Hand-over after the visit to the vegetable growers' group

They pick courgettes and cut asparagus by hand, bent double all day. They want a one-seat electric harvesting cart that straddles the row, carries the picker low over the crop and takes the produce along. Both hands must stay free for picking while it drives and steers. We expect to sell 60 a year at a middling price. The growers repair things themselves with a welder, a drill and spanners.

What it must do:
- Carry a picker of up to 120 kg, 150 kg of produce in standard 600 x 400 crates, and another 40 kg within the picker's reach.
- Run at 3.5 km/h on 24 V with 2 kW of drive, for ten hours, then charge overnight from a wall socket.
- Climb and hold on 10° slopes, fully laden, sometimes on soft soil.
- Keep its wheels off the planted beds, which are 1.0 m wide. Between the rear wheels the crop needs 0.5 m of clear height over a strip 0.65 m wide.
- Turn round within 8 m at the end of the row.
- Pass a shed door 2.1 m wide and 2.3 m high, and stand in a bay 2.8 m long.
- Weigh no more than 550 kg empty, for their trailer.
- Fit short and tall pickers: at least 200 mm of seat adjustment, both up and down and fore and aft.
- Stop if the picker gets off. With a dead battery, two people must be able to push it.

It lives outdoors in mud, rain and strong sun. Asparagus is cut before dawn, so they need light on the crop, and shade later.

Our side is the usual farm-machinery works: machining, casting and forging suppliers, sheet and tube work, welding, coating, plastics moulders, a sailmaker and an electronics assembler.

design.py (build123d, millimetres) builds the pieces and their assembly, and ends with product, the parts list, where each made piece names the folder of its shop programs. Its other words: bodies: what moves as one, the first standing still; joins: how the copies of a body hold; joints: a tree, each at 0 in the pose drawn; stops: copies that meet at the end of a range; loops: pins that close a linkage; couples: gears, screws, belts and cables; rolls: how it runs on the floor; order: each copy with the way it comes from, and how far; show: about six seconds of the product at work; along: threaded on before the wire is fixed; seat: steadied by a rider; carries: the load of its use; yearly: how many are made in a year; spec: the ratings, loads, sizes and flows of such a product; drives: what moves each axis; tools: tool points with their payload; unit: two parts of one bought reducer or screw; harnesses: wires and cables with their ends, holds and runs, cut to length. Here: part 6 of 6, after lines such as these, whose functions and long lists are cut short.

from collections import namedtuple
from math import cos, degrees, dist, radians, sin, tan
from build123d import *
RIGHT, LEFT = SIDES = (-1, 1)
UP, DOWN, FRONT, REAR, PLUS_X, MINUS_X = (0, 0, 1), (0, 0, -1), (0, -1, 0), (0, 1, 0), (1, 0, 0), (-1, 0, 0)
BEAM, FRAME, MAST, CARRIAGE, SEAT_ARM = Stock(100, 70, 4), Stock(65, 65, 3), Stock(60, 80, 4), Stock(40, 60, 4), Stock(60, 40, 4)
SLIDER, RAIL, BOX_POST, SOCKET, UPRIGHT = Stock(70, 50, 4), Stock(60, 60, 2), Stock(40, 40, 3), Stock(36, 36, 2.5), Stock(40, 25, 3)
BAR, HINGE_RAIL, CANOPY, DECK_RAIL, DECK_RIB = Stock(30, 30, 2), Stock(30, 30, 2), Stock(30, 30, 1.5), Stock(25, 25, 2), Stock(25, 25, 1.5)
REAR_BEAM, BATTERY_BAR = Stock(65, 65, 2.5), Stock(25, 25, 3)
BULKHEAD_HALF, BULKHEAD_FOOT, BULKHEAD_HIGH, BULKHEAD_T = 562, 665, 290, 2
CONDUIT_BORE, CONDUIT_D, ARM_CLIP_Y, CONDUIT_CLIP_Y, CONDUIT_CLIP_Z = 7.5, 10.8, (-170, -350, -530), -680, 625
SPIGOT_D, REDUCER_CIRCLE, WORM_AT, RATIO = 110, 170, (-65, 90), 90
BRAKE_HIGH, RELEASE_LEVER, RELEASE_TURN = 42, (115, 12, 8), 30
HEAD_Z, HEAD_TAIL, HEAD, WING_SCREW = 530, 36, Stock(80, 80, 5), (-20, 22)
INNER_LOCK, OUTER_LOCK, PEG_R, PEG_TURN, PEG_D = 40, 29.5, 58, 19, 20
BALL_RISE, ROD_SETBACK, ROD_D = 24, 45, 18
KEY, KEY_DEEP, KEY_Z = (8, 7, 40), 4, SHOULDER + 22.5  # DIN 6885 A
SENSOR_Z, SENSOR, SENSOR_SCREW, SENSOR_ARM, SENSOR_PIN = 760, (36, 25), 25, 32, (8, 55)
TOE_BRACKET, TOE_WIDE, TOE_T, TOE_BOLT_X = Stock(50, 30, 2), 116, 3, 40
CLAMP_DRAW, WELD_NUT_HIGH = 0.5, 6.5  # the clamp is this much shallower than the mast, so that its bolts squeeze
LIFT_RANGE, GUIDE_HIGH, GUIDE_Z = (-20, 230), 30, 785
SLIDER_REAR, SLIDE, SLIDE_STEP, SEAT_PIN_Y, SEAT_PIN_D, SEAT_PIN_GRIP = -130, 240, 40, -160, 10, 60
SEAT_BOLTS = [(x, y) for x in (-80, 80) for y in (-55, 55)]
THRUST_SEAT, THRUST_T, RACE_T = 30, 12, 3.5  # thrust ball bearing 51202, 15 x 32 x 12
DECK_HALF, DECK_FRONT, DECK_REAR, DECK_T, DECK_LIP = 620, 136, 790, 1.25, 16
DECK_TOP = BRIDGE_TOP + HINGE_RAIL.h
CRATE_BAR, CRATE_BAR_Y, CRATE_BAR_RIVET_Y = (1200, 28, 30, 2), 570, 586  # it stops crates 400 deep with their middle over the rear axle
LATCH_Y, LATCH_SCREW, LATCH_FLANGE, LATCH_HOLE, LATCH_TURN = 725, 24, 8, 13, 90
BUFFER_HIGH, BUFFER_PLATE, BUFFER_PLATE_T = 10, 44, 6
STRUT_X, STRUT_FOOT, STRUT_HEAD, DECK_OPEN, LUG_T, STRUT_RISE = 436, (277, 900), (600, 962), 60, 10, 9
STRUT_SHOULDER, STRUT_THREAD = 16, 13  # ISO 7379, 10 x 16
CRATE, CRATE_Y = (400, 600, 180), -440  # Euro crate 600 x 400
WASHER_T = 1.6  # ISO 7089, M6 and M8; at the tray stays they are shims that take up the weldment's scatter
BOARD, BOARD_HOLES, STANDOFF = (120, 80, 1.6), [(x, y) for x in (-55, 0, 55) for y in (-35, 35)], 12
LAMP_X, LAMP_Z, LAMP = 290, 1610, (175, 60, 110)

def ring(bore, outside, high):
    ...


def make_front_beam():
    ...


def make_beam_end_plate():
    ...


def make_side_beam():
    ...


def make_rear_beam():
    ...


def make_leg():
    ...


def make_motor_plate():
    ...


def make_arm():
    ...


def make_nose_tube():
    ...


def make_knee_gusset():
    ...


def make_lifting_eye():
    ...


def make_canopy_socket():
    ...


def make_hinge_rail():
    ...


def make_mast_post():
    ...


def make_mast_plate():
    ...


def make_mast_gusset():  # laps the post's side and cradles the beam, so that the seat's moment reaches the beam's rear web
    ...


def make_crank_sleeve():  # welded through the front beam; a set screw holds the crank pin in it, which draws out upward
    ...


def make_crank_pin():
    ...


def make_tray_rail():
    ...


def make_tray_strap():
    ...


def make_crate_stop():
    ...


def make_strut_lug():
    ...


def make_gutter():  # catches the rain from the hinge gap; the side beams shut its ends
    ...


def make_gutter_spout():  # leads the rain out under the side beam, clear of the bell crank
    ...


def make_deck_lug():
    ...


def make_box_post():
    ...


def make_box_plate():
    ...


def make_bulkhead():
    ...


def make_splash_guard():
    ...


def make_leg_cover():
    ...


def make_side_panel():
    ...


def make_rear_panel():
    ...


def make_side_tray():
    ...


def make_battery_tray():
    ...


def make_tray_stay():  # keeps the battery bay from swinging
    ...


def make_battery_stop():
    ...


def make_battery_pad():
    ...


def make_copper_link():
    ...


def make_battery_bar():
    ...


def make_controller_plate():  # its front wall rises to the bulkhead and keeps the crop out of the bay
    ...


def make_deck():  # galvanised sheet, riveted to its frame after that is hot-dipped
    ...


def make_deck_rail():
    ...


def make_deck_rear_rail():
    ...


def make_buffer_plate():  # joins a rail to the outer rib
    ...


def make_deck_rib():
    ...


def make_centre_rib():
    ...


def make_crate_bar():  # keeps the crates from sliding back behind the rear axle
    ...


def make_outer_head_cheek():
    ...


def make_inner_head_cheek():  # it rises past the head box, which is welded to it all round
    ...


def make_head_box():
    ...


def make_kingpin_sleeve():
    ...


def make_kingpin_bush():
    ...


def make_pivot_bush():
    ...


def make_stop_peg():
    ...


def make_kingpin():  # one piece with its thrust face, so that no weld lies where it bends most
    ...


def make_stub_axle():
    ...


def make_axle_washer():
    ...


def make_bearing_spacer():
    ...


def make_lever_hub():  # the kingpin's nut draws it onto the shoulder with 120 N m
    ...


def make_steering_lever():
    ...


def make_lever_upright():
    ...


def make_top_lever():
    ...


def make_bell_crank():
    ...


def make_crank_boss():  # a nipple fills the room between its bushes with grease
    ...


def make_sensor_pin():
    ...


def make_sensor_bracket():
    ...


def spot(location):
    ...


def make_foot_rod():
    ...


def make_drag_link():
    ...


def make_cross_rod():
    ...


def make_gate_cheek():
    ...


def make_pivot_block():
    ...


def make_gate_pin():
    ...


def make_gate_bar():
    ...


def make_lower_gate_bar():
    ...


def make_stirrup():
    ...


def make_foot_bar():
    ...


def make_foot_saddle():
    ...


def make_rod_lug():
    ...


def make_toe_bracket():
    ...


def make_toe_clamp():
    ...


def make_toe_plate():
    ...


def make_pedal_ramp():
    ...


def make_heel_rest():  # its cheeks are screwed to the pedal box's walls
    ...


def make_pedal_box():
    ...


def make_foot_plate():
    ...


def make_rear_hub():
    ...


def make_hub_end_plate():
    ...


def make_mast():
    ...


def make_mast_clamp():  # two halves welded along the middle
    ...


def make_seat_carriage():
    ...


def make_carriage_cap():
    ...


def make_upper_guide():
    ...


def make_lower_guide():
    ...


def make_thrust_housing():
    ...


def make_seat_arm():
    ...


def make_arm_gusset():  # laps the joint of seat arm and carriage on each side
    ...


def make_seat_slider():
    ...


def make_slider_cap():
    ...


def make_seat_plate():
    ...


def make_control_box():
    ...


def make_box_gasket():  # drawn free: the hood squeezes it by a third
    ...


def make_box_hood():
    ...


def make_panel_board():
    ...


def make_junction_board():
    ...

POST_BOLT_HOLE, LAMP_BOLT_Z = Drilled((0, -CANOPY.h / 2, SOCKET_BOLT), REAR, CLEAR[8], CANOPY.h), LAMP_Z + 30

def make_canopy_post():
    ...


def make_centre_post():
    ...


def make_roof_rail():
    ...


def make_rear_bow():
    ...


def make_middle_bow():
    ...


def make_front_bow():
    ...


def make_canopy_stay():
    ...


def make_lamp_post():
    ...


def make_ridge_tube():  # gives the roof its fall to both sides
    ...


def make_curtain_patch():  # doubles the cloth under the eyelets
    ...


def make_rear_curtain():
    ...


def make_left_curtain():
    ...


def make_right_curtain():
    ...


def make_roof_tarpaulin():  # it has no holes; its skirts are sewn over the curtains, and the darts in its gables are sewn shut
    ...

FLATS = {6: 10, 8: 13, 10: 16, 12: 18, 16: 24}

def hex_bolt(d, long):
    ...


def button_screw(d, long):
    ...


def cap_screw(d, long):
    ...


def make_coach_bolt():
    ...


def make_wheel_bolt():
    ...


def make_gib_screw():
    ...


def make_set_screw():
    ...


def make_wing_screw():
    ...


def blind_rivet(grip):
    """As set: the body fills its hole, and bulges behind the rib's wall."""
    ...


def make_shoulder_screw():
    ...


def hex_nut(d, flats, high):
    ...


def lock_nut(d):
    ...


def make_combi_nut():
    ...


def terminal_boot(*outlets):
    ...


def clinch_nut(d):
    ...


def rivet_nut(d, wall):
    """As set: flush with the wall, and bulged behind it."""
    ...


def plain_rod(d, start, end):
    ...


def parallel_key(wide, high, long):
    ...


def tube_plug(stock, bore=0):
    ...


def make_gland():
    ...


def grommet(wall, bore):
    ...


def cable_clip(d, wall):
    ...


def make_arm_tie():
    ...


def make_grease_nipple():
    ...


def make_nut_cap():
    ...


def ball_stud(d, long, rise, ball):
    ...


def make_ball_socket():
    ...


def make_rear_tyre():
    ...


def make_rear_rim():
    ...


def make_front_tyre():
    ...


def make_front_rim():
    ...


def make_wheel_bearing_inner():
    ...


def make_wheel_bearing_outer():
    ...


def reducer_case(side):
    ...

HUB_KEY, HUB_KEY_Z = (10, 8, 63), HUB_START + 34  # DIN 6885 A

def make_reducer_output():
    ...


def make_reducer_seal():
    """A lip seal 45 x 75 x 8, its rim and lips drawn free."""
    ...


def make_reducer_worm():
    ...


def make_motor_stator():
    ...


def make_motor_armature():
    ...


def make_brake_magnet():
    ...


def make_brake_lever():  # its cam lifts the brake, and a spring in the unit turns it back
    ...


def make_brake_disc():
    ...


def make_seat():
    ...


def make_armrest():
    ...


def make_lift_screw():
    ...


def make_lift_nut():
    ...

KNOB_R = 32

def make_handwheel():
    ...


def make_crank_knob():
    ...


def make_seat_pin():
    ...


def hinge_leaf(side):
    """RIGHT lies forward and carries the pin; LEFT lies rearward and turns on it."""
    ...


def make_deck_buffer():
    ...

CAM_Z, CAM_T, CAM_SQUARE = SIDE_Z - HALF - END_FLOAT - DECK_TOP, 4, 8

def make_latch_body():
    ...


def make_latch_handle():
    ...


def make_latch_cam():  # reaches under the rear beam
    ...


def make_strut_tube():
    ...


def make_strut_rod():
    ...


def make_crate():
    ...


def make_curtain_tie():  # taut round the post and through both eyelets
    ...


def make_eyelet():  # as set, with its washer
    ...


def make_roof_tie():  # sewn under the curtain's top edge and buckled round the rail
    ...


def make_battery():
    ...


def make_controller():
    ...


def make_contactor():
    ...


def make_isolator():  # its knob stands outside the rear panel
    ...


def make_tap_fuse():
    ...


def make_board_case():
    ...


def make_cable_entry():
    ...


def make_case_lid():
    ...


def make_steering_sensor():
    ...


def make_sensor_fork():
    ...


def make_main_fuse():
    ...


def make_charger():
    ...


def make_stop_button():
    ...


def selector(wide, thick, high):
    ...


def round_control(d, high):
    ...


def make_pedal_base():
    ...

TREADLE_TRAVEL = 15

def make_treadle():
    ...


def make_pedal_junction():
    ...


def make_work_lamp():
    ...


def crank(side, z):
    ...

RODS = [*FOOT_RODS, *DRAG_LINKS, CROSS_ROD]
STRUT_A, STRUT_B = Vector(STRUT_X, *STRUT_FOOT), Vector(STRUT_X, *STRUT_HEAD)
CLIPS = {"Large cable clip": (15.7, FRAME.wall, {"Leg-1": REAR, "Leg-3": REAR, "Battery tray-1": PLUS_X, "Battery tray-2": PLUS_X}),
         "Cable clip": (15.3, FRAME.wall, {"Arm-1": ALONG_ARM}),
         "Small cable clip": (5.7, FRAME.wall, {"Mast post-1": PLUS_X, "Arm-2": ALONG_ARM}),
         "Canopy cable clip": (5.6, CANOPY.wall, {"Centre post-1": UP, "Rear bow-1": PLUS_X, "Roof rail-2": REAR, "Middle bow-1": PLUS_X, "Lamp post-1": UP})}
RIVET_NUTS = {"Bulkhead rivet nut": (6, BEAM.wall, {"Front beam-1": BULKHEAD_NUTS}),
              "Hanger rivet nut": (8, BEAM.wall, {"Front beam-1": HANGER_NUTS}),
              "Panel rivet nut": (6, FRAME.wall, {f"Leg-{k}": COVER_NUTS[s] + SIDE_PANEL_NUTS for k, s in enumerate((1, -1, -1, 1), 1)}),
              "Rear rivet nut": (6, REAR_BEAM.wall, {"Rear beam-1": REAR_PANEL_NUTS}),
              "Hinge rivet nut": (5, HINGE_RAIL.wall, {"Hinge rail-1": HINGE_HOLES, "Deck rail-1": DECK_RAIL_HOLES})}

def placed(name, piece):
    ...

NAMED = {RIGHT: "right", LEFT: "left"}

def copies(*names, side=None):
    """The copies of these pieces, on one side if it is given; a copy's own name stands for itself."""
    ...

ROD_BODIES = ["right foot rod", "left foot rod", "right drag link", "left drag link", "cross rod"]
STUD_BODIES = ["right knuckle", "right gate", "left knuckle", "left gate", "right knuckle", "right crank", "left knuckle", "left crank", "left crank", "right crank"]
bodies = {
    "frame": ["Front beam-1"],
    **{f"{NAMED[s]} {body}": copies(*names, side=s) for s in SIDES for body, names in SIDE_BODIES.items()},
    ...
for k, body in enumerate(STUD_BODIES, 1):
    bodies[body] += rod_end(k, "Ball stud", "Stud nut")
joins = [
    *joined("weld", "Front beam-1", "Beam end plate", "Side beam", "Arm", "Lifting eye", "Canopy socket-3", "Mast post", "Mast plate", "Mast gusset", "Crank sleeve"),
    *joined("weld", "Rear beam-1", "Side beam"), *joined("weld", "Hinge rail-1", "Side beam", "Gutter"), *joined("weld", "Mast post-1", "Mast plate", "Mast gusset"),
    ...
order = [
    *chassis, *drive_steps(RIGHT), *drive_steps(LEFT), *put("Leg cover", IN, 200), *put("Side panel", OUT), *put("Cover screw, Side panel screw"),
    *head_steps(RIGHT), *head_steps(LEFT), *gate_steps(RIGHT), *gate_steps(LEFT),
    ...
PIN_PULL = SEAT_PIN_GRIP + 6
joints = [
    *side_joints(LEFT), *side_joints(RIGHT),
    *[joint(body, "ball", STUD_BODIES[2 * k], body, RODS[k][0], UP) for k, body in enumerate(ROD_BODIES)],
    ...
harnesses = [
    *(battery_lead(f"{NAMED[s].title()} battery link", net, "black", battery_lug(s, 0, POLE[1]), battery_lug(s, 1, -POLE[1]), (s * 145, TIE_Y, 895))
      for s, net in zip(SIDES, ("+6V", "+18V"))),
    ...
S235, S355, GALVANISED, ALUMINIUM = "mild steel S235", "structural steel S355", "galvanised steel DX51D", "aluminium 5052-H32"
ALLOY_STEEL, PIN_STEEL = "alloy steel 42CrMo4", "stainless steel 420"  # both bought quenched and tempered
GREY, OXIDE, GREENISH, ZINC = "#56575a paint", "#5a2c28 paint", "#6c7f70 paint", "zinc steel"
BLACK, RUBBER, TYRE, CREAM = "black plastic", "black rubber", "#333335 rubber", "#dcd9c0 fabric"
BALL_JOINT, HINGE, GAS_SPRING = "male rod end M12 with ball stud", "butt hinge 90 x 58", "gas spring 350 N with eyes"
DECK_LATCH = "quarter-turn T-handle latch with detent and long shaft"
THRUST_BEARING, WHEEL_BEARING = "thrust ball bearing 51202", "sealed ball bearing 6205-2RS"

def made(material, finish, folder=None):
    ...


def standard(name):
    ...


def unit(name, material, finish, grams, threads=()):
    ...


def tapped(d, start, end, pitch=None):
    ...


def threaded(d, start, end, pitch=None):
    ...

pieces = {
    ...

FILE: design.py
    "Thrust housing": made("aluminium 6061-T6", "#202022 anodised aluminium"),
    "Housing screw": standard("ISO7380 M6x16"),
    "Thrust bearing": unit(THRUST_BEARING, "bearing steel 100Cr6", "steel", 28),
    "Thrust washer": unit(THRUST_BEARING, "bearing steel 100Cr6", "steel", 17),
    "Handwheel": unit("solid handwheel 90, bore 15", "aluminium A380", "#b02a35 paint", 400, [tapped(8, (0, -KNOB_R, 50), (0, -KNOB_R, 36))]),
    "Handwheel pin": unit("slotted pin ISO 8752 6 x 30", "spring steel", "blackened steel", 4),
    "Crank knob": unit("mushroom crank knob 50 on an M8 stem", "PA6", BLACK, 70, [threaded(8, 0, -11)]),
    "Seat arm": made(S355, ZINC),
    "Arm gusset": made(S355, ZINC),
    "Slide stop screw": standard("ISO4762 M8x10"),
    "Seat slider": made(S355, "black paint"),
    "Slider cap": made(S235, "black paint"),
    "Gib screw": unit("brass-tipped set screw M8 x 12", "stainless steel 304", "steel", 4, [threaded(8, 1.5, 13.5)]),
    "Gib nut": standard("ISO4035 M8"),
    "Seat pin": unit("self-locking ball lock pin 10 x 60", "stainless steel 304", "steel", 96),
    "Seat plate": made(S355, "black paint"),
    "Seat": unit("narrow pan seat, vinyl on a steel shell", "steel DC01", "#2b2b2e plastic", 5500, [tapped(8, (x, y, 0), (x, y, 16)) for x, y in SEAT_BOLTS]),
    "Seat bolt": standard("ISO4017 M8x16"),
    "Armrest": unit("armrest 280 on a steel core", "steel DC01", "#3a3a3c plastic", 450, [tapped(6, (0, s * 50, 0), (0, s * 50, 14)) for s in SIDES]),
    "Armrest screw": standard("ISO7380 M6x16"),
    "Deck": made(GALVANISED, ZINC),
    "Deck rail": made(S235, ZINC),
    "Deck rear rail": made(S235, ZINC),
    "Deck rib": made(S235, ZINC),
    "Centre rib": made(S235, ZINC),
    "Deck rivet": {**unit("sealed blind rivet ISO 15976 4.8 x 9.5", "cold-heading steel C10C", ZINC, 2), "set": True},
    "Crate bar": made(GALVANISED, ZINC),
    "Crate bar rivet": {**unit("sealed blind rivet 4.8 for a grip of 4.75", "cold-heading steel C10C", ZINC, 2), "set": True},
    "Deck lug": made(S235, ZINC),
    "Deck buffer": unit("rubber buffer 25 x 10 on an M6 stud", "rubber EPDM", RUBBER, 15, [threaded(6, BUFFER_HIGH, BUFFER_HIGH + 10)]),
    "Buffer plate": made(S235, ZINC),
    "Latch body": unit(DECK_LATCH, "zinc", "chrome", 80, [tapped(5, (s * LATCH_SCREW, 0, 0), (s * LATCH_SCREW, 0, LATCH_FLANGE - 0.8)) for s in SIDES]),
    "Latch handle": unit(DECK_LATCH, S235, "chrome", 180, [tapped(6, (0, 0, CAM_Z - CAM_T + 0.2), (0, 0, CAM_Z - CAM_T + 15))]),
    "Latch cam": unit("latch cam 50 with 8 square", S235, ZINC, 33),
    "Cam screw": standard("ISO7380 M6x12"),
    "Latch screw": standard("ISO7380 M5x8"),
    "Hinge fixed leaf": unit(HINGE, "zinc", "black paint", 90),
    "Hinge moving leaf": unit(HINGE, "zinc", "black paint", 80),
    "Hinge rail screw": standard("ISO7380 M5x16"),
    "Hinge deck screw": standard("ISO7380 M5x20"),
    "Strut bolt": unit("shoulder screw ISO 7379 10 x 16, M8", ALLOY_STEEL, ZINC, 24, [threaded(8, 0, -STRUT_THREAD)]),
    "Gas spring tube": unit(GAS_SPRING, S235, "black paint", 140),
    "Gas spring rod": unit(GAS_SPRING, "steel C45", "chrome", 100),
    "Canopy post": made(S235, ZINC),
    "Centre post": made(S235, ZINC),
    "Post bolt": standard("ISO4017 M8x50"),
    "Post nut": standard("ISO7040 M8"),
    "Roof rail": made(S235, ZINC),
    "Rear bow": made(S235, ZINC),
    "Middle bow": made(S235, ZINC),
    "Front bow": made(S235, ZINC),
    "Ridge tube": made(S235, ZINC),
    "Canopy stay": made(S235, ZINC),
    "Lamp post": made(S235, ZINC),
    "Work lamp": unit("LED work lamp 24 V 18 W", "aluminium A380", "black paint", 700, [tapped(8, (0, 0, LAMP_BOLT_Z - LAMP_Z), (0, -16, LAMP_BOLT_Z - LAMP_Z))]),
    "Lamp bolt": standard("ISO4762 M8x16"),
    "Rear curtain": made("fabric", CREAM),
    "Right curtain": made("fabric", CREAM),
    "Left curtain": made("fabric", CREAM),
    "Roof tarpaulin": made("fabric", CREAM),
    "Curtain tie": unit("elastic cord tie with ball", "rubber EPDM", RUBBER, 8),
    "Curtain patch": made("fabric", CREAM),
    "Eyelet": {**unit("tarpaulin eyelet 9 with washer", "brass C260", "nickel", 2), "set": True},
    "Roof tie": unit("polyester webbing strap 25 with buckle", "fabric", "black fabric", 10),
}
for name, piece in pieces.items():
    if "folder" in piece:
        piece["folder"] = piece["folder"] or name.lower().replace(" ", "_")

if __name__ == "__main__":
    assembly = Compound(children=[
        *placed("Front beam", make_front_beam()),  # Front beam
        *placed("Beam end plate", make_beam_end_plate()),  # Beam end plate
        *placed("Side beam", make_side_beam()),  # Side beam
        *placed("Rear beam", make_rear_beam()),  # Rear beam
        *placed("Leg", make_leg()),  # Leg
        *placed("Motor plate", make_motor_plate()),  # Motor plate
        *placed("Arm", make_arm()),  # Arm
        *placed("Nose tube", make_nose_tube()),  # Nose tube
        *placed("Knee gusset", make_knee_gusset()),  # Knee gusset
        *placed("Lifting eye", make_lifting_eye()),  # Lifting eye
        *placed("Canopy socket", make_canopy_socket()),  # Canopy socket
        *placed("Hinge rail", make_hinge_rail()),  # Hinge rail
        *placed("Mast post", make_mast_post()),  # Mast post
        *placed("Mast plate", make_mast_plate()),  # Mast plate
        *placed("Mast gusset", make_mast_gusset()),  # Mast gusset
        *placed("Crank sleeve", make_crank_sleeve()),  # Crank sleeve
        *placed("Crank pin", make_crank_pin()),  # Crank pin
        *placed("Crank set screw", make_set_screw()),  # Crank set screw
        *placed("Tray rail", make_tray_rail()),  # Tray rail
        *placed("Tray strap", make_tray_strap()),  # Tray strap
        *placed("Crate stop", make_crate_stop()),  # Crate stop
        *placed("Strut lug", make_strut_lug()),  # Strut lug
        *placed("Box post", make_box_post()),  # Box post
        *placed("Box plate", make_box_plate()),  # Box plate
        *placed("Bulkhead rivet nut", rivet_nut(*RIVET_NUTS["Bulkhead rivet nut"][:2])),  # Bulkhead rivet nut
        *placed("Hanger rivet nut", rivet_nut(*RIVET_NUTS["Hanger rivet nut"][:2])),  # Hanger rivet nut
        *placed("Panel rivet nut", rivet_nut(*RIVET_NUTS["Panel rivet nut"][:2])),  # Panel rivet nut
        *placed("Rear rivet nut", rivet_nut(*RIVET_NUTS["Rear rivet nut"][:2])),  # Rear rivet nut
        *placed("Hinge rivet nut", rivet_nut(*RIVET_NUTS["Hinge rivet nut"][:2])),  # Hinge rivet nut
        *placed("Gutter", make_gutter()),  # Gutter
        *placed("Gutter spout", make_gutter_spout()),  # Gutter spout
        *placed("Large tube plug", tube_plug(FRAME)),  # Large tube plug
        *placed("Nose entry plug", tube_plug(FRAME, CONDUIT_D)),  # Nose entry plug
        *placed("Rear beam plug", tube_plug(REAR_BEAM)),  # Rear beam plug
        *placed("Rail plug", tube_plug(RAIL)),  # Rail plug
        *placed("Stop plug", tube_plug(BAR)),  # Stop plug
        *placed("Hinge rail plug", tube_plug(HINGE_RAIL)),  # Hinge rail plug
        *placed("Head plug", tube_plug(HEAD)),  # Head plug
        *placed("Deck plug", tube_plug(DECK_RAIL)),  # Deck plug
        *placed("Roof plug", tube_plug(CANOPY)),  # Roof plug
        *placed("Nose grommet", grommet(FRAME.wall, CONDUIT_D)),  # Nose grommet
        *placed("Conduit clip", cable_clip(CONDUIT_D, FRAME.wall)),  # Conduit clip
        *placed("Arm tie", make_arm_tie()),  # Arm tie
        *placed("Large cable clip", cable_clip(*CLIPS["Large cable clip"][:2])),  # Large cable clip
        *placed("Cable clip", cable_clip(*CLIPS["Cable clip"][:2])),  # Cable clip
        *placed("Small cable clip", cable_clip(*CLIPS["Small cable clip"][:2])),  # Small cable clip
        *placed("Canopy cable clip", cable_clip(*CLIPS["Canopy cable clip"][:2])),  # Canopy cable clip
        *placed("Right reducer case", reducer_case(RIGHT)),  # Right reducer case
        *placed("Left reducer case", reducer_case(LEFT)),  # Left reducer case
        *placed("Reducer output", make_reducer_output()),  # Reducer output
        *placed("Reducer bearing", ring(45, 75, 20)),  # Reducer bearing
        *placed("Reducer seal", make_reducer_seal()),  # Reducer seal
        *placed("Reducer worm", make_reducer_worm()),  # Reducer worm
        *placed("Motor stator", make_motor_stator()),  # Motor stator
        *placed("Motor armature", make_motor_armature()),  # Motor armature
        *placed("Brake magnet", make_brake_magnet()),  # Brake magnet
        *placed("Brake disc", make_brake_disc()),  # Brake disc
        *placed("Brake lever", make_brake_lever()),  # Brake lever
        *placed("Brake screw", cap_screw(5, 50)),  # Brake screw
        *placed("Reducer bolt", hex_bolt(10, 25)),  # Reducer bolt
        *placed("Hub key", parallel_key(*HUB_KEY)),  # Hub key
        *placed("Rear hub", make_rear_hub()),  # Rear hub
        *placed("Hub end plate", make_hub_end_plate()),  # Hub end plate
        *placed("Hub bolt", hex_bolt(12, 30)),  # Hub bolt
        *placed("Rear rim", make_rear_rim()),  # Rear rim
        *placed("Rear tyre", make_rear_tyre()),  # Rear tyre
        *placed("Wheel bolt", make_wheel_bolt()),  # Wheel bolt
        *placed("Inner head cheek", make_inner_head_cheek()),  # Inner head cheek
        *placed("Outer head cheek", make_outer_head_cheek()),  # Outer head cheek
        *placed("Clamp bolt", hex_bolt(8, 90)),  # Clamp bolt
        *placed("Clamp nut", lock_nut(8)),  # Clamp nut
        *placed("Head weld nut", hex_nut(8, 14, WELD_NUT_HIGH)),  # Head weld nut
        *placed("Head box", make_head_box()),  # Head box
        *placed("Wing screw", make_wing_screw()),  # Wing screw
        *placed("Kingpin sleeve", make_kingpin_sleeve()),  # Kingpin sleeve
        *placed("Stop peg", make_stop_peg()),  # Stop peg
        *placed("Kingpin bush", make_kingpin_bush()),  # Kingpin bush
        *placed("Grease nipple", make_grease_nipple()),  # Grease nipple
        *placed("Kingpin", make_kingpin()),  # Kingpin
        *placed("Stub axle", make_stub_axle()),  # Stub axle
        *placed("Lever key", parallel_key(*KEY)),  # Lever key
        *placed("Lever hub", make_lever_hub()),  # Lever hub
        *placed("Steering lever", make_steering_lever()),  # Steering lever
        *placed("Lever upright", make_lever_upright()),  # Lever upright
        *placed("Top lever", make_top_lever()),  # Top lever
        *placed("Kingpin washer", make_axle_washer()),  # Kingpin washer
        *placed("Kingpin nut", lock_nut(16)),  # Kingpin nut
        *placed("Nut cap", make_nut_cap()),  # Nut cap
        *placed("Wheel bearing inner", make_wheel_bearing_inner()),  # Wheel bearing inner
        *placed("Wheel bearing outer", make_wheel_bearing_outer()),  # Wheel bearing outer
        *placed("Bearing spacer", make_bearing_spacer()),  # Bearing spacer
        *placed("Front rim", make_front_rim()),  # Front rim
        *placed("Front tyre", make_front_tyre()),  # Front tyre
        *placed("Axle washer", make_axle_washer()),  # Axle washer
        *placed("Axle nut", lock_nut(16)),  # Axle nut
        *placed("Bell crank", make_bell_crank()),  # Bell crank
        *placed("Crank boss", make_crank_boss()),  # Crank boss
        *placed("Crank bush", make_pivot_bush()),  # Crank bush
        *placed("Crank nipple", make_grease_nipple()),  # Crank nipple
        *placed("Crank washer", ring(10.5, 20, 2)),  # Crank washer
        *placed("Crank nut", lock_nut(10)),  # Crank nut
        *placed("Sensor pin", make_sensor_pin()),  # Sensor pin
        *placed("Sensor bracket", make_sensor_bracket()),  # Sensor bracket
        *placed("Sensor stud", plain_rod(6, 0, 16)),  # Sensor stud
        *placed("Sensor nut", lock_nut(6)),  # Sensor nut
        *placed("Sensor clinch nut", clinch_nut(5)),  # Sensor clinch nut
        *placed("Steering sensor", make_steering_sensor()),  # Steering sensor
        *placed("Sensor fork", make_sensor_fork()),  # Sensor fork
        *placed("Sensor screw", button_screw(5, 12)),  # Sensor screw
        *placed("Foot rod", make_foot_rod()),  # Foot rod
        *placed("Drag link", make_drag_link()),  # Drag link
        *placed("Cross rod", make_cross_rod()),  # Cross rod
        *placed("Ball socket", make_ball_socket()),  # Ball socket
        *placed("Ball stud", ball_stud(12, 25, BALL_RISE, 18)),  # Ball stud
        *placed("Jam nut", hex_nut(12, FLATS[12], 6)),  # Jam nut
        *placed("Stud nut", lock_nut(12)),  # Stud nut
        *placed("Inner gate cheek", make_gate_cheek()),  # Inner gate cheek
        *placed("Outer gate cheek", make_gate_cheek()),  # Outer gate cheek
        *placed("Pivot block", make_pivot_block()),  # Pivot block
        *placed("Gate bush", make_pivot_bush()),  # Gate bush
        *placed("Gate nipple", make_grease_nipple()),  # Gate nipple
        *placed("Gate pin", make_gate_pin()),  # Gate pin
        *placed("Gate washer", ring(10.5, 20, 2)),  # Gate washer
        *placed("Gate nut", lock_nut(10)),  # Gate nut
        *placed("Gate bar", make_gate_bar()),  # Gate bar
        *placed("Lower gate bar", make_lower_gate_bar()),  # Lower gate bar
        *placed("Stirrup", make_stirrup()),  # Stirrup
        *placed("Foot bar", make_foot_bar()),  # Foot bar
        *placed("Foot saddle", make_foot_saddle()),  # Foot saddle
        *placed("Rod lug", make_rod_lug()),  # Rod lug
        *placed("Gate plug", tube_plug(BAR)),  # Gate plug
        *placed("Toe bracket", make_toe_bracket()),  # Toe bracket
        *placed("Toe bracket plug", tube_plug(TOE_BRACKET)),  # Toe bracket plug
        *placed("Toe clamp", make_toe_clamp()),  # Toe clamp
        *placed("Toe plate", make_toe_plate()),  # Toe plate
        *placed("Toe plate screw", make_coach_bolt()),  # Toe plate screw
        *placed("Toe plate nut", lock_nut(6)),  # Toe plate nut
        *placed("Pedal box", make_pedal_box()),  # Pedal box
        *placed("Foot plate", make_foot_plate()),  # Foot plate
        *placed("Pedal ramp", make_pedal_ramp()),  # Pedal ramp
        *placed("Saddle screw", button_screw(6, 45)),  # Saddle screw
        *placed("Saddle nut", lock_nut(6)),  # Saddle nut
        *placed("Pedal base", make_pedal_base()),  # Pedal base
        *placed("Pedal treadle", make_treadle()),  # Pedal treadle
        *placed("Pedal screw", button_screw(6, 12)),  # Pedal screw
        *placed("Heel rest", make_heel_rest()),  # Heel rest
        *placed("Heel rest screw", button_screw(6, 12)),  # Heel rest screw
        *placed("Heel rest nut", clinch_nut(6)),  # Heel rest nut
        *placed("Pedal junction box", make_pedal_junction()),  # Pedal junction box
        *placed("Junction box screw", cap_screw(6, 70)),  # Junction box screw
        *placed("Junction box nut", lock_nut(6)),  # Junction box nut
        *placed("Bulkhead", make_bulkhead()),  # Bulkhead
        *placed("Bulkhead screw", button_screw(6, 16)),  # Bulkhead screw
        *placed("Bulkhead grommet", grommet(BULKHEAD_T, 5.8)),  # Bulkhead grommet
        *placed("Splash guard", make_splash_guard()),  # Splash guard
        *placed("Guard washer", ring(8.4, 24, 2)),  # Guard washer
        *placed("Guard bolt", hex_bolt(8, 20)),  # Guard bolt
        *placed("Guard nut", lock_nut(8)),  # Guard nut
        *placed("Charger", make_charger()),  # Charger
        *placed("Charger clinch nut", clinch_nut(5)),  # Charger clinch nut
        *placed("Charger screw", cap_screw(5, 80)),  # Charger screw
        *placed("Leg cover", make_leg_cover()),  # Leg cover
        *placed("Cover screw", button_screw(6, 16)),  # Cover screw
        *placed("Side panel", make_side_panel()),  # Side panel
        *placed("Side panel screw", button_screw(6, 16)),  # Side panel screw
        *placed("Rear panel", make_rear_panel()),  # Rear panel
        *placed("Rear panel screw", button_screw(6, 16)),  # Rear panel screw
        *placed("Rear panel foot screw", button_screw(5, 8)),  # Rear panel foot screw
        *placed("Side tray", make_side_tray()),  # Side tray
        *placed("Tray screw", button_screw(6, 8)),  # Tray screw
        *placed("Crate", make_crate()),  # Crate
        *placed("Battery tray", make_battery_tray()),  # Battery tray
        *placed("Front hanger bolt", hex_bolt(8, 20)),  # Front hanger bolt
        *placed("Rear hanger bolt", cap_screw(8, 20)),  # Rear hanger bolt
        *placed("Rear hanger nut", lock_nut(8)),  # Rear hanger nut
        *placed("Weld nut", hex_nut(8, 14, WELD_NUT_HIGH)),  # Weld nut
        *placed("Battery", make_battery()),  # Battery
        *placed("Tray stay", make_tray_stay()),  # Tray stay
        *placed("Stay shim", ring(6.4, 12, WASHER_T)),  # Stay shim
        *placed("Stay screw", hex_bolt(6, 16)),  # Stay screw
        *placed("Stay nut", lock_nut(6)),  # Stay nut
        *placed("Battery stop", make_battery_stop()),  # Battery stop
        *placed("Battery pad", make_battery_pad()),  # Battery pad
        *placed("Battery tie rod", plain_rod(8, -320, 0)),  # Battery tie rod
        *placed("Battery bar", make_battery_bar()),  # Battery bar
        *placed("Bar plug", tube_plug(BATTERY_BAR)),  # Bar plug
        *placed("Battery bar nut", lock_nut(8)),  # Battery bar nut
        *placed("Controller plate", make_controller_plate()),  # Controller plate
        *placed("Plate screw", button_screw(6, 16)),  # Plate screw
        *placed("Plate nut", lock_nut(6)),  # Plate nut
        *placed("Plate clinch nut", clinch_nut(5)),  # Plate clinch nut
        *placed("Power screw", button_screw(5, 12)),  # Power screw
        *placed("Motor controller", make_controller()),  # Motor controller
        *placed("Contactor", make_contactor()),  # Contactor
        *placed("Isolator switch", make_isolator()),  # Isolator switch
        *placed("Main fuse", make_main_fuse()),  # Main fuse
        *placed("Tap fuse", make_tap_fuse()),  # Tap fuse
        *placed("Copper link", make_copper_link()),  # Copper link
        *placed("Link nut", make_combi_nut()),  # Link nut
        *placed("Terminal nut", make_combi_nut()),  # Terminal nut
        *placed("Twin terminal boot", terminal_boot(Plane.YZ, Plane.XZ)),  # Twin terminal boot
        *placed("Terminal boot", terminal_boot(Plane.YZ)),  # Terminal boot
        *placed("Board case", make_board_case()),  # Board case
        *placed("Cable entry", make_cable_entry()),  # Cable entry
        *placed("Case lid", make_case_lid()),  # Case lid
        *placed("Lid screw", button_screw(4, 20)),  # Lid screw
        *placed("Junction board", make_junction_board()),  # Junction board
        *placed("Junction board screw", button_screw(3, 6)),  # Junction board screw
        *placed("Control box", make_control_box()),  # Control box
        *placed("Box screw", button_screw(5, 8)),  # Box screw
        *placed("Box clinch nut", clinch_nut(4)),  # Box clinch nut
        *placed("Box gasket", make_box_gasket()),  # Box gasket
        *placed("Box hood", make_box_hood()),  # Box hood
        *placed("Hood screw", button_screw(4, 10)),  # Hood screw
        *placed("Box standoff", ring(3, 4.2, STANDOFF)),  # Box standoff
        *placed("Panel board", make_panel_board()),  # Panel board
        *placed("Panel board screw", button_screw(3, 6)),  # Panel board screw
        *placed("Cable gland", make_gland()),  # Cable gland
        *placed("Gland nut", hex_nut(16, 22, 5)),  # Gland nut
        *placed("Stop button", make_stop_button()),  # Stop button
        *placed("Key switch", selector(22, 3, 26)),  # Key switch
        *placed("Charge gauge", round_control(22, 2)),  # Charge gauge
        *placed("Direction switch", selector(24, 8, 16)),  # Direction switch
        *placed("Speed knob", round_control(24, 20)),  # Speed knob
        *placed("Fault lamp", round_control(18, 4)),  # Fault lamp
        *placed("Lamp switch", selector(24, 8, 16)),  # Lamp switch
        *placed("Panel nut", hex_nut(22, 26, 4)),  # Panel nut
        *placed("Mast", make_mast()),  # Mast
        *placed("Mast clamp", make_mast_clamp()),  # Mast clamp
        *placed("Mast bolt", hex_bolt(10, 20)),  # Mast bolt
        *placed("Clamp weld nut", hex_nut(8, 14, WELD_NUT_HIGH)),  # Clamp weld nut
        *placed("Lift stop washer", ring(8.4, 16, WASHER_T)),  # Lift stop washer

        *placed("Lift stop bolt", hex_bolt(8, 20)),  # Lift stop bolt
        *placed("Seat carriage", make_seat_carriage()),  # Seat carriage
        *placed("Carriage cap", make_carriage_cap()),  # Carriage cap
        *placed("Upper guide", make_upper_guide()),  # Upper guide
        *placed("Upper guide screw", cap_screw(4, 5)),  # Upper guide screw
        *placed("Lower guide", make_lower_guide()),  # Lower guide
        *placed("Lower guide screw", button_screw(4, 8)),  # Lower guide screw
        *placed("Lift nut", make_lift_nut()),  # Lift nut
        *placed("Lift nut screw", cap_screw(5, 45)),  # Lift nut screw
        *placed("Lift screw", make_lift_screw()),  # Lift screw
        *placed("Thrust housing", make_thrust_housing()),  # Thrust housing
        *placed("Housing screw", button_screw(6, 16)),  # Housing screw
        *placed("Thrust bearing", ring(17, 32, THRUST_T - RACE_T)),  # Thrust bearing
        *placed("Thrust washer", ring(15, 32, RACE_T)),  # Thrust washer
        *placed("Handwheel", make_handwheel()),  # Handwheel
        *placed("Handwheel pin", ring(3.6, 6, 30)),  # Handwheel pin
        *placed("Crank knob", make_crank_knob()),  # Crank knob
        *placed("Seat arm", make_seat_arm()),  # Seat arm
        *placed("Arm gusset", make_arm_gusset()),  # Arm gusset
        *placed("Slide stop screw", cap_screw(8, 10)),  # Slide stop screw
        *placed("Seat slider", make_seat_slider()),  # Seat slider
        *placed("Slider cap", make_slider_cap()),  # Slider cap
        *placed("Gib screw", make_gib_screw()),  # Gib screw
        *placed("Gib nut", hex_nut(8, FLATS[8], 4)),  # Gib nut
        *placed("Seat pin", make_seat_pin()),  # Seat pin
        *placed("Seat plate", make_seat_plate()),  # Seat plate
        *placed("Seat", make_seat()),  # Seat
        *placed("Seat bolt", hex_bolt(8, 16)),  # Seat bolt
        *placed("Armrest", make_armrest()),  # Armrest
        *placed("Armrest screw", button_screw(6, 16)),  # Armrest screw
        *placed("Deck", make_deck()),  # Deck
        *placed("Deck rail", make_deck_rail()),  # Deck rail
        *placed("Deck rear rail", make_deck_rear_rail()),  # Deck rear rail
        *placed("Deck rib", make_deck_rib()),  # Deck rib
        *placed("Centre rib", make_centre_rib()),  # Centre rib
        *placed("Deck rivet", blind_rivet(DECK_T + DECK_RIB.wall)),  # Deck rivet
        *placed("Crate bar", make_crate_bar()),  # Crate bar
        *placed("Crate bar rivet", blind_rivet(CRATE_BAR[3] + DECK_T + DECK_RIB.wall)),  # Crate bar rivet
        *placed("Deck lug", make_deck_lug()),  # Deck lug
        *placed("Deck buffer", make_deck_buffer()),  # Deck buffer
        *placed("Buffer plate", make_buffer_plate()),  # Buffer plate
        *placed("Latch body", make_latch_body()),  # Latch body
        *placed("Latch handle", make_latch_handle()),  # Latch handle
        *placed("Latch cam", make_latch_cam()),  # Latch cam
        *placed("Cam screw", button_screw(6, 12)),  # Cam screw
        *placed("Latch screw", button_screw(5, 8)),  # Latch screw
        *placed("Hinge fixed leaf", hinge_leaf(RIGHT)),  # Hinge fixed leaf
        *placed("Hinge moving leaf", hinge_leaf(LEFT)),  # Hinge moving leaf
        *placed("Hinge rail screw", button_screw(5, 16)),  # Hinge rail screw
        *placed("Hinge deck screw", button_screw(5, 20)),  # Hinge deck screw
        *placed("Strut bolt", make_shoulder_screw()),  # Strut bolt
        *placed("Gas spring tube", make_strut_tube()),  # Gas spring tube
        *placed("Gas spring rod", make_strut_rod()),  # Gas spring rod
        *placed("Canopy post", make_canopy_post()),  # Canopy post
        *placed("Centre post", make_centre_post()),  # Centre post
        *placed("Post bolt", hex_bolt(8, 50)),  # Post bolt
        *placed("Post nut", lock_nut(8)),  # Post nut
        *placed("Roof rail", make_roof_rail()),  # Roof rail
        *placed("Rear bow", make_rear_bow()),  # Rear bow
        *placed("Middle bow", make_middle_bow()),  # Middle bow
        *placed("Front bow", make_front_bow()),  # Front bow
        *placed("Ridge tube", make_ridge_tube()),  # Ridge tube
        *placed("Canopy stay", make_canopy_stay()),  # Canopy stay
        *placed("Lamp post", make_lamp_post()),  # Lamp post
        *placed("Work lamp", make_work_lamp()),  # Work lamp
        *placed("Lamp bolt", cap_screw(8, 16)),  # Lamp bolt
        *placed("Rear curtain", make_rear_curtain()),  # Rear curtain
        *placed("Right curtain", make_right_curtain()),  # Right curtain
        *placed("Left curtain", make_left_curtain()),  # Left curtain
        *placed("Roof tarpaulin", make_roof_tarpaulin()),  # Roof tarpaulin
        *placed("Curtain tie", make_curtain_tie()),  # Curtain tie
        *placed("Curtain patch", make_curtain_patch()),  # Curtain patch
        *placed("Eyelet", make_eyelet()),  # Eyelet
        *placed("Roof tie", make_roof_tie()),  # Roof tie
    ])

product = {
    "name": "Ride-on electric harvesting cart (row-straddling field robot)",
    "yearly": 60,
    "pieces": pieces,
    "bodies": bodies,
    "joins": joins,
    "joints": joints,
    "loops": [*({"between": [body, STUD_BODIES[2 * k + 1]], "type": "ball", "at": RODS[k][1], "axis": UP} for k, body in enumerate(ROD_BODIES)),
              {"between": ["sensor fork", "left crank"], "type": "slot", "at": spot(crank(LEFT, SENSOR_Z + SENSOR[1] + 5) * Pos(0, SENSOR_ARM, 0)), "axis": UP, "along": REAR},
              {"between": ["gas spring tube", "deck"], "at": list(STRUT_B), "axis": PLUS_X}],
    "stops": [{"joint": "left kingpin", "at": INNER_LOCK, "between": ["Steering lever-2", "Stop peg-2"]},
              {"joint": "left kingpin", "at": -OUTER_LOCK, "between": ["Steering lever-1", "Stop peg-1"]},
              {"joint": "seat lift", "at": LIFT_RANGE[0], "between": ["Upper guide-1", "Lift stop bolt-1"]},
              {"joint": "seat lift", "at": LIFT_RANGE[1], "between": ["Seat arm-1", "Lower guide-1"]},
              {"joint": "seat slide", "at": 0, "between": ["Slider cap-1", "Seat arm-1"]},
              {"joint": "seat slide", "at": SLIDE, "between": ["Seat slider-1", "Slide stop screw-1"]},
              *({"joint": f"{NAMED[s]} brake release", "at": at, "between": copies("Brake lever", "Brake magnet", side=s)} for s in SIDES for at in (0, RELEASE_TURN)),
              {"joint": "seat pin", "at": 0, "between": ["Seat pin-1", "Seat slider-1"]},
              {"joint": "deck", "at": 0, "between": ["Deck buffer-2", "Side beam-1"]},
              {"joint": "deck", "at": DECK_OPEN, "between": ["Gas spring rod-1", "Gas spring tube-1"]},
              *({"joint": "deck latch", "at": at, "between": ["Latch handle-1", "Latch body-1"]} for at in (0, LATCH_TURN)),
              {"joint": "travel pedal", "at": TREADLE_TRAVEL, "between": ["Pedal treadle-1", "Pedal base-1"]},
              {"joint": "presence pedal", "at": TREADLE_TRAVEL, "between": ["Pedal treadle-2", "Pedal base-2"]}],
    "couples": [*({"follows": f"{NAMED[s]} rotor", "drive": f"{NAMED[s]} rear wheel", "ratio": RATIO, "unit": True,
                   "between": copies("Reducer worm", "Reducer output", side=s)} for s in SIDES),
                {"follows": "seat lift", "drive": "handwheel", "ratio": 4 / 360, "unit": True, "between": ["Lift nut-1", "Lift screw-1"]}],
    # 1000 W at 2800 rpm, through 90:1 at 75%: 230 N m at 31 rpm, 3.6 km/h; 420 N m at the controller's current limit
    # Fully laden on the permitted slope of 10 degrees, weight asks 212 N m, and soft soil 333: that is short-time duty, which the thermistors end
    # The controller speeds up at 0.5 m/s2, which keeps the front wheels down there, and slows forward travel at 2 m/s2, within 0.25 m
    "drives": [{"joint": f"{NAMED[s]} rear wheel", "by": copies("Motor stator", "Motor armature", side=s), "rated": 230, "peak": 420, "speed": 180, "brake": True} for s in SIDES],
    "rolls": {"along": FRONT, "wheels": [[f"{NAMED[s]} {end} wheel", *copies(f"{end.title()} tyre", side=s)] for end in ("rear", "front") for s in SIDES]},
    "tools": [{"on": "Deck-1", "at": [0, CRATE_BAR_Y - CRATE[0] / 2, DECK_TOP], "payload_kg": 150}],
    "carries": [{"on": ["Seat-1"], "newtons": 1200}, {"on": ["Deck-1"], "newtons": 1500}, {"on": copies("Side tray"), "newtons": 400}],
    "seat": "Seat-1",
    "order": order,
    "harnesses": harnesses,
    "show": [{"move": {"handwheel": 10800, "seat pin": PIN_PULL}, "seconds": 1},
             {"move": {"seat slide": 4 * SLIDE_STEP}, "seconds": 0.4},
             {"move": {"seat pin": 0, "presence pedal": TREADLE_TRAVEL, "travel pedal": TREADLE_TRAVEL}, "seconds": 0.4},
             {"move": {"roll": 1200}, "seconds": 1.8},
             {"move": {"left kingpin": 35, "roll": 1500}, "seconds": 0.8},
             {"move": {"left kingpin": -25, "roll": 1900}, "seconds": 1},
             {"move": {"left kingpin": 0, "travel pedal": 0, "handwheel": 0, "deck latch": LATCH_TURN}, "seconds": 1},
             {"move": {"deck": 50}, "seconds": 1}],
    "spec": {"grams": 494000, "volts": 24, "watts": 2000, "run_hours": 10, "use": "vehicle, outdoor"},
}
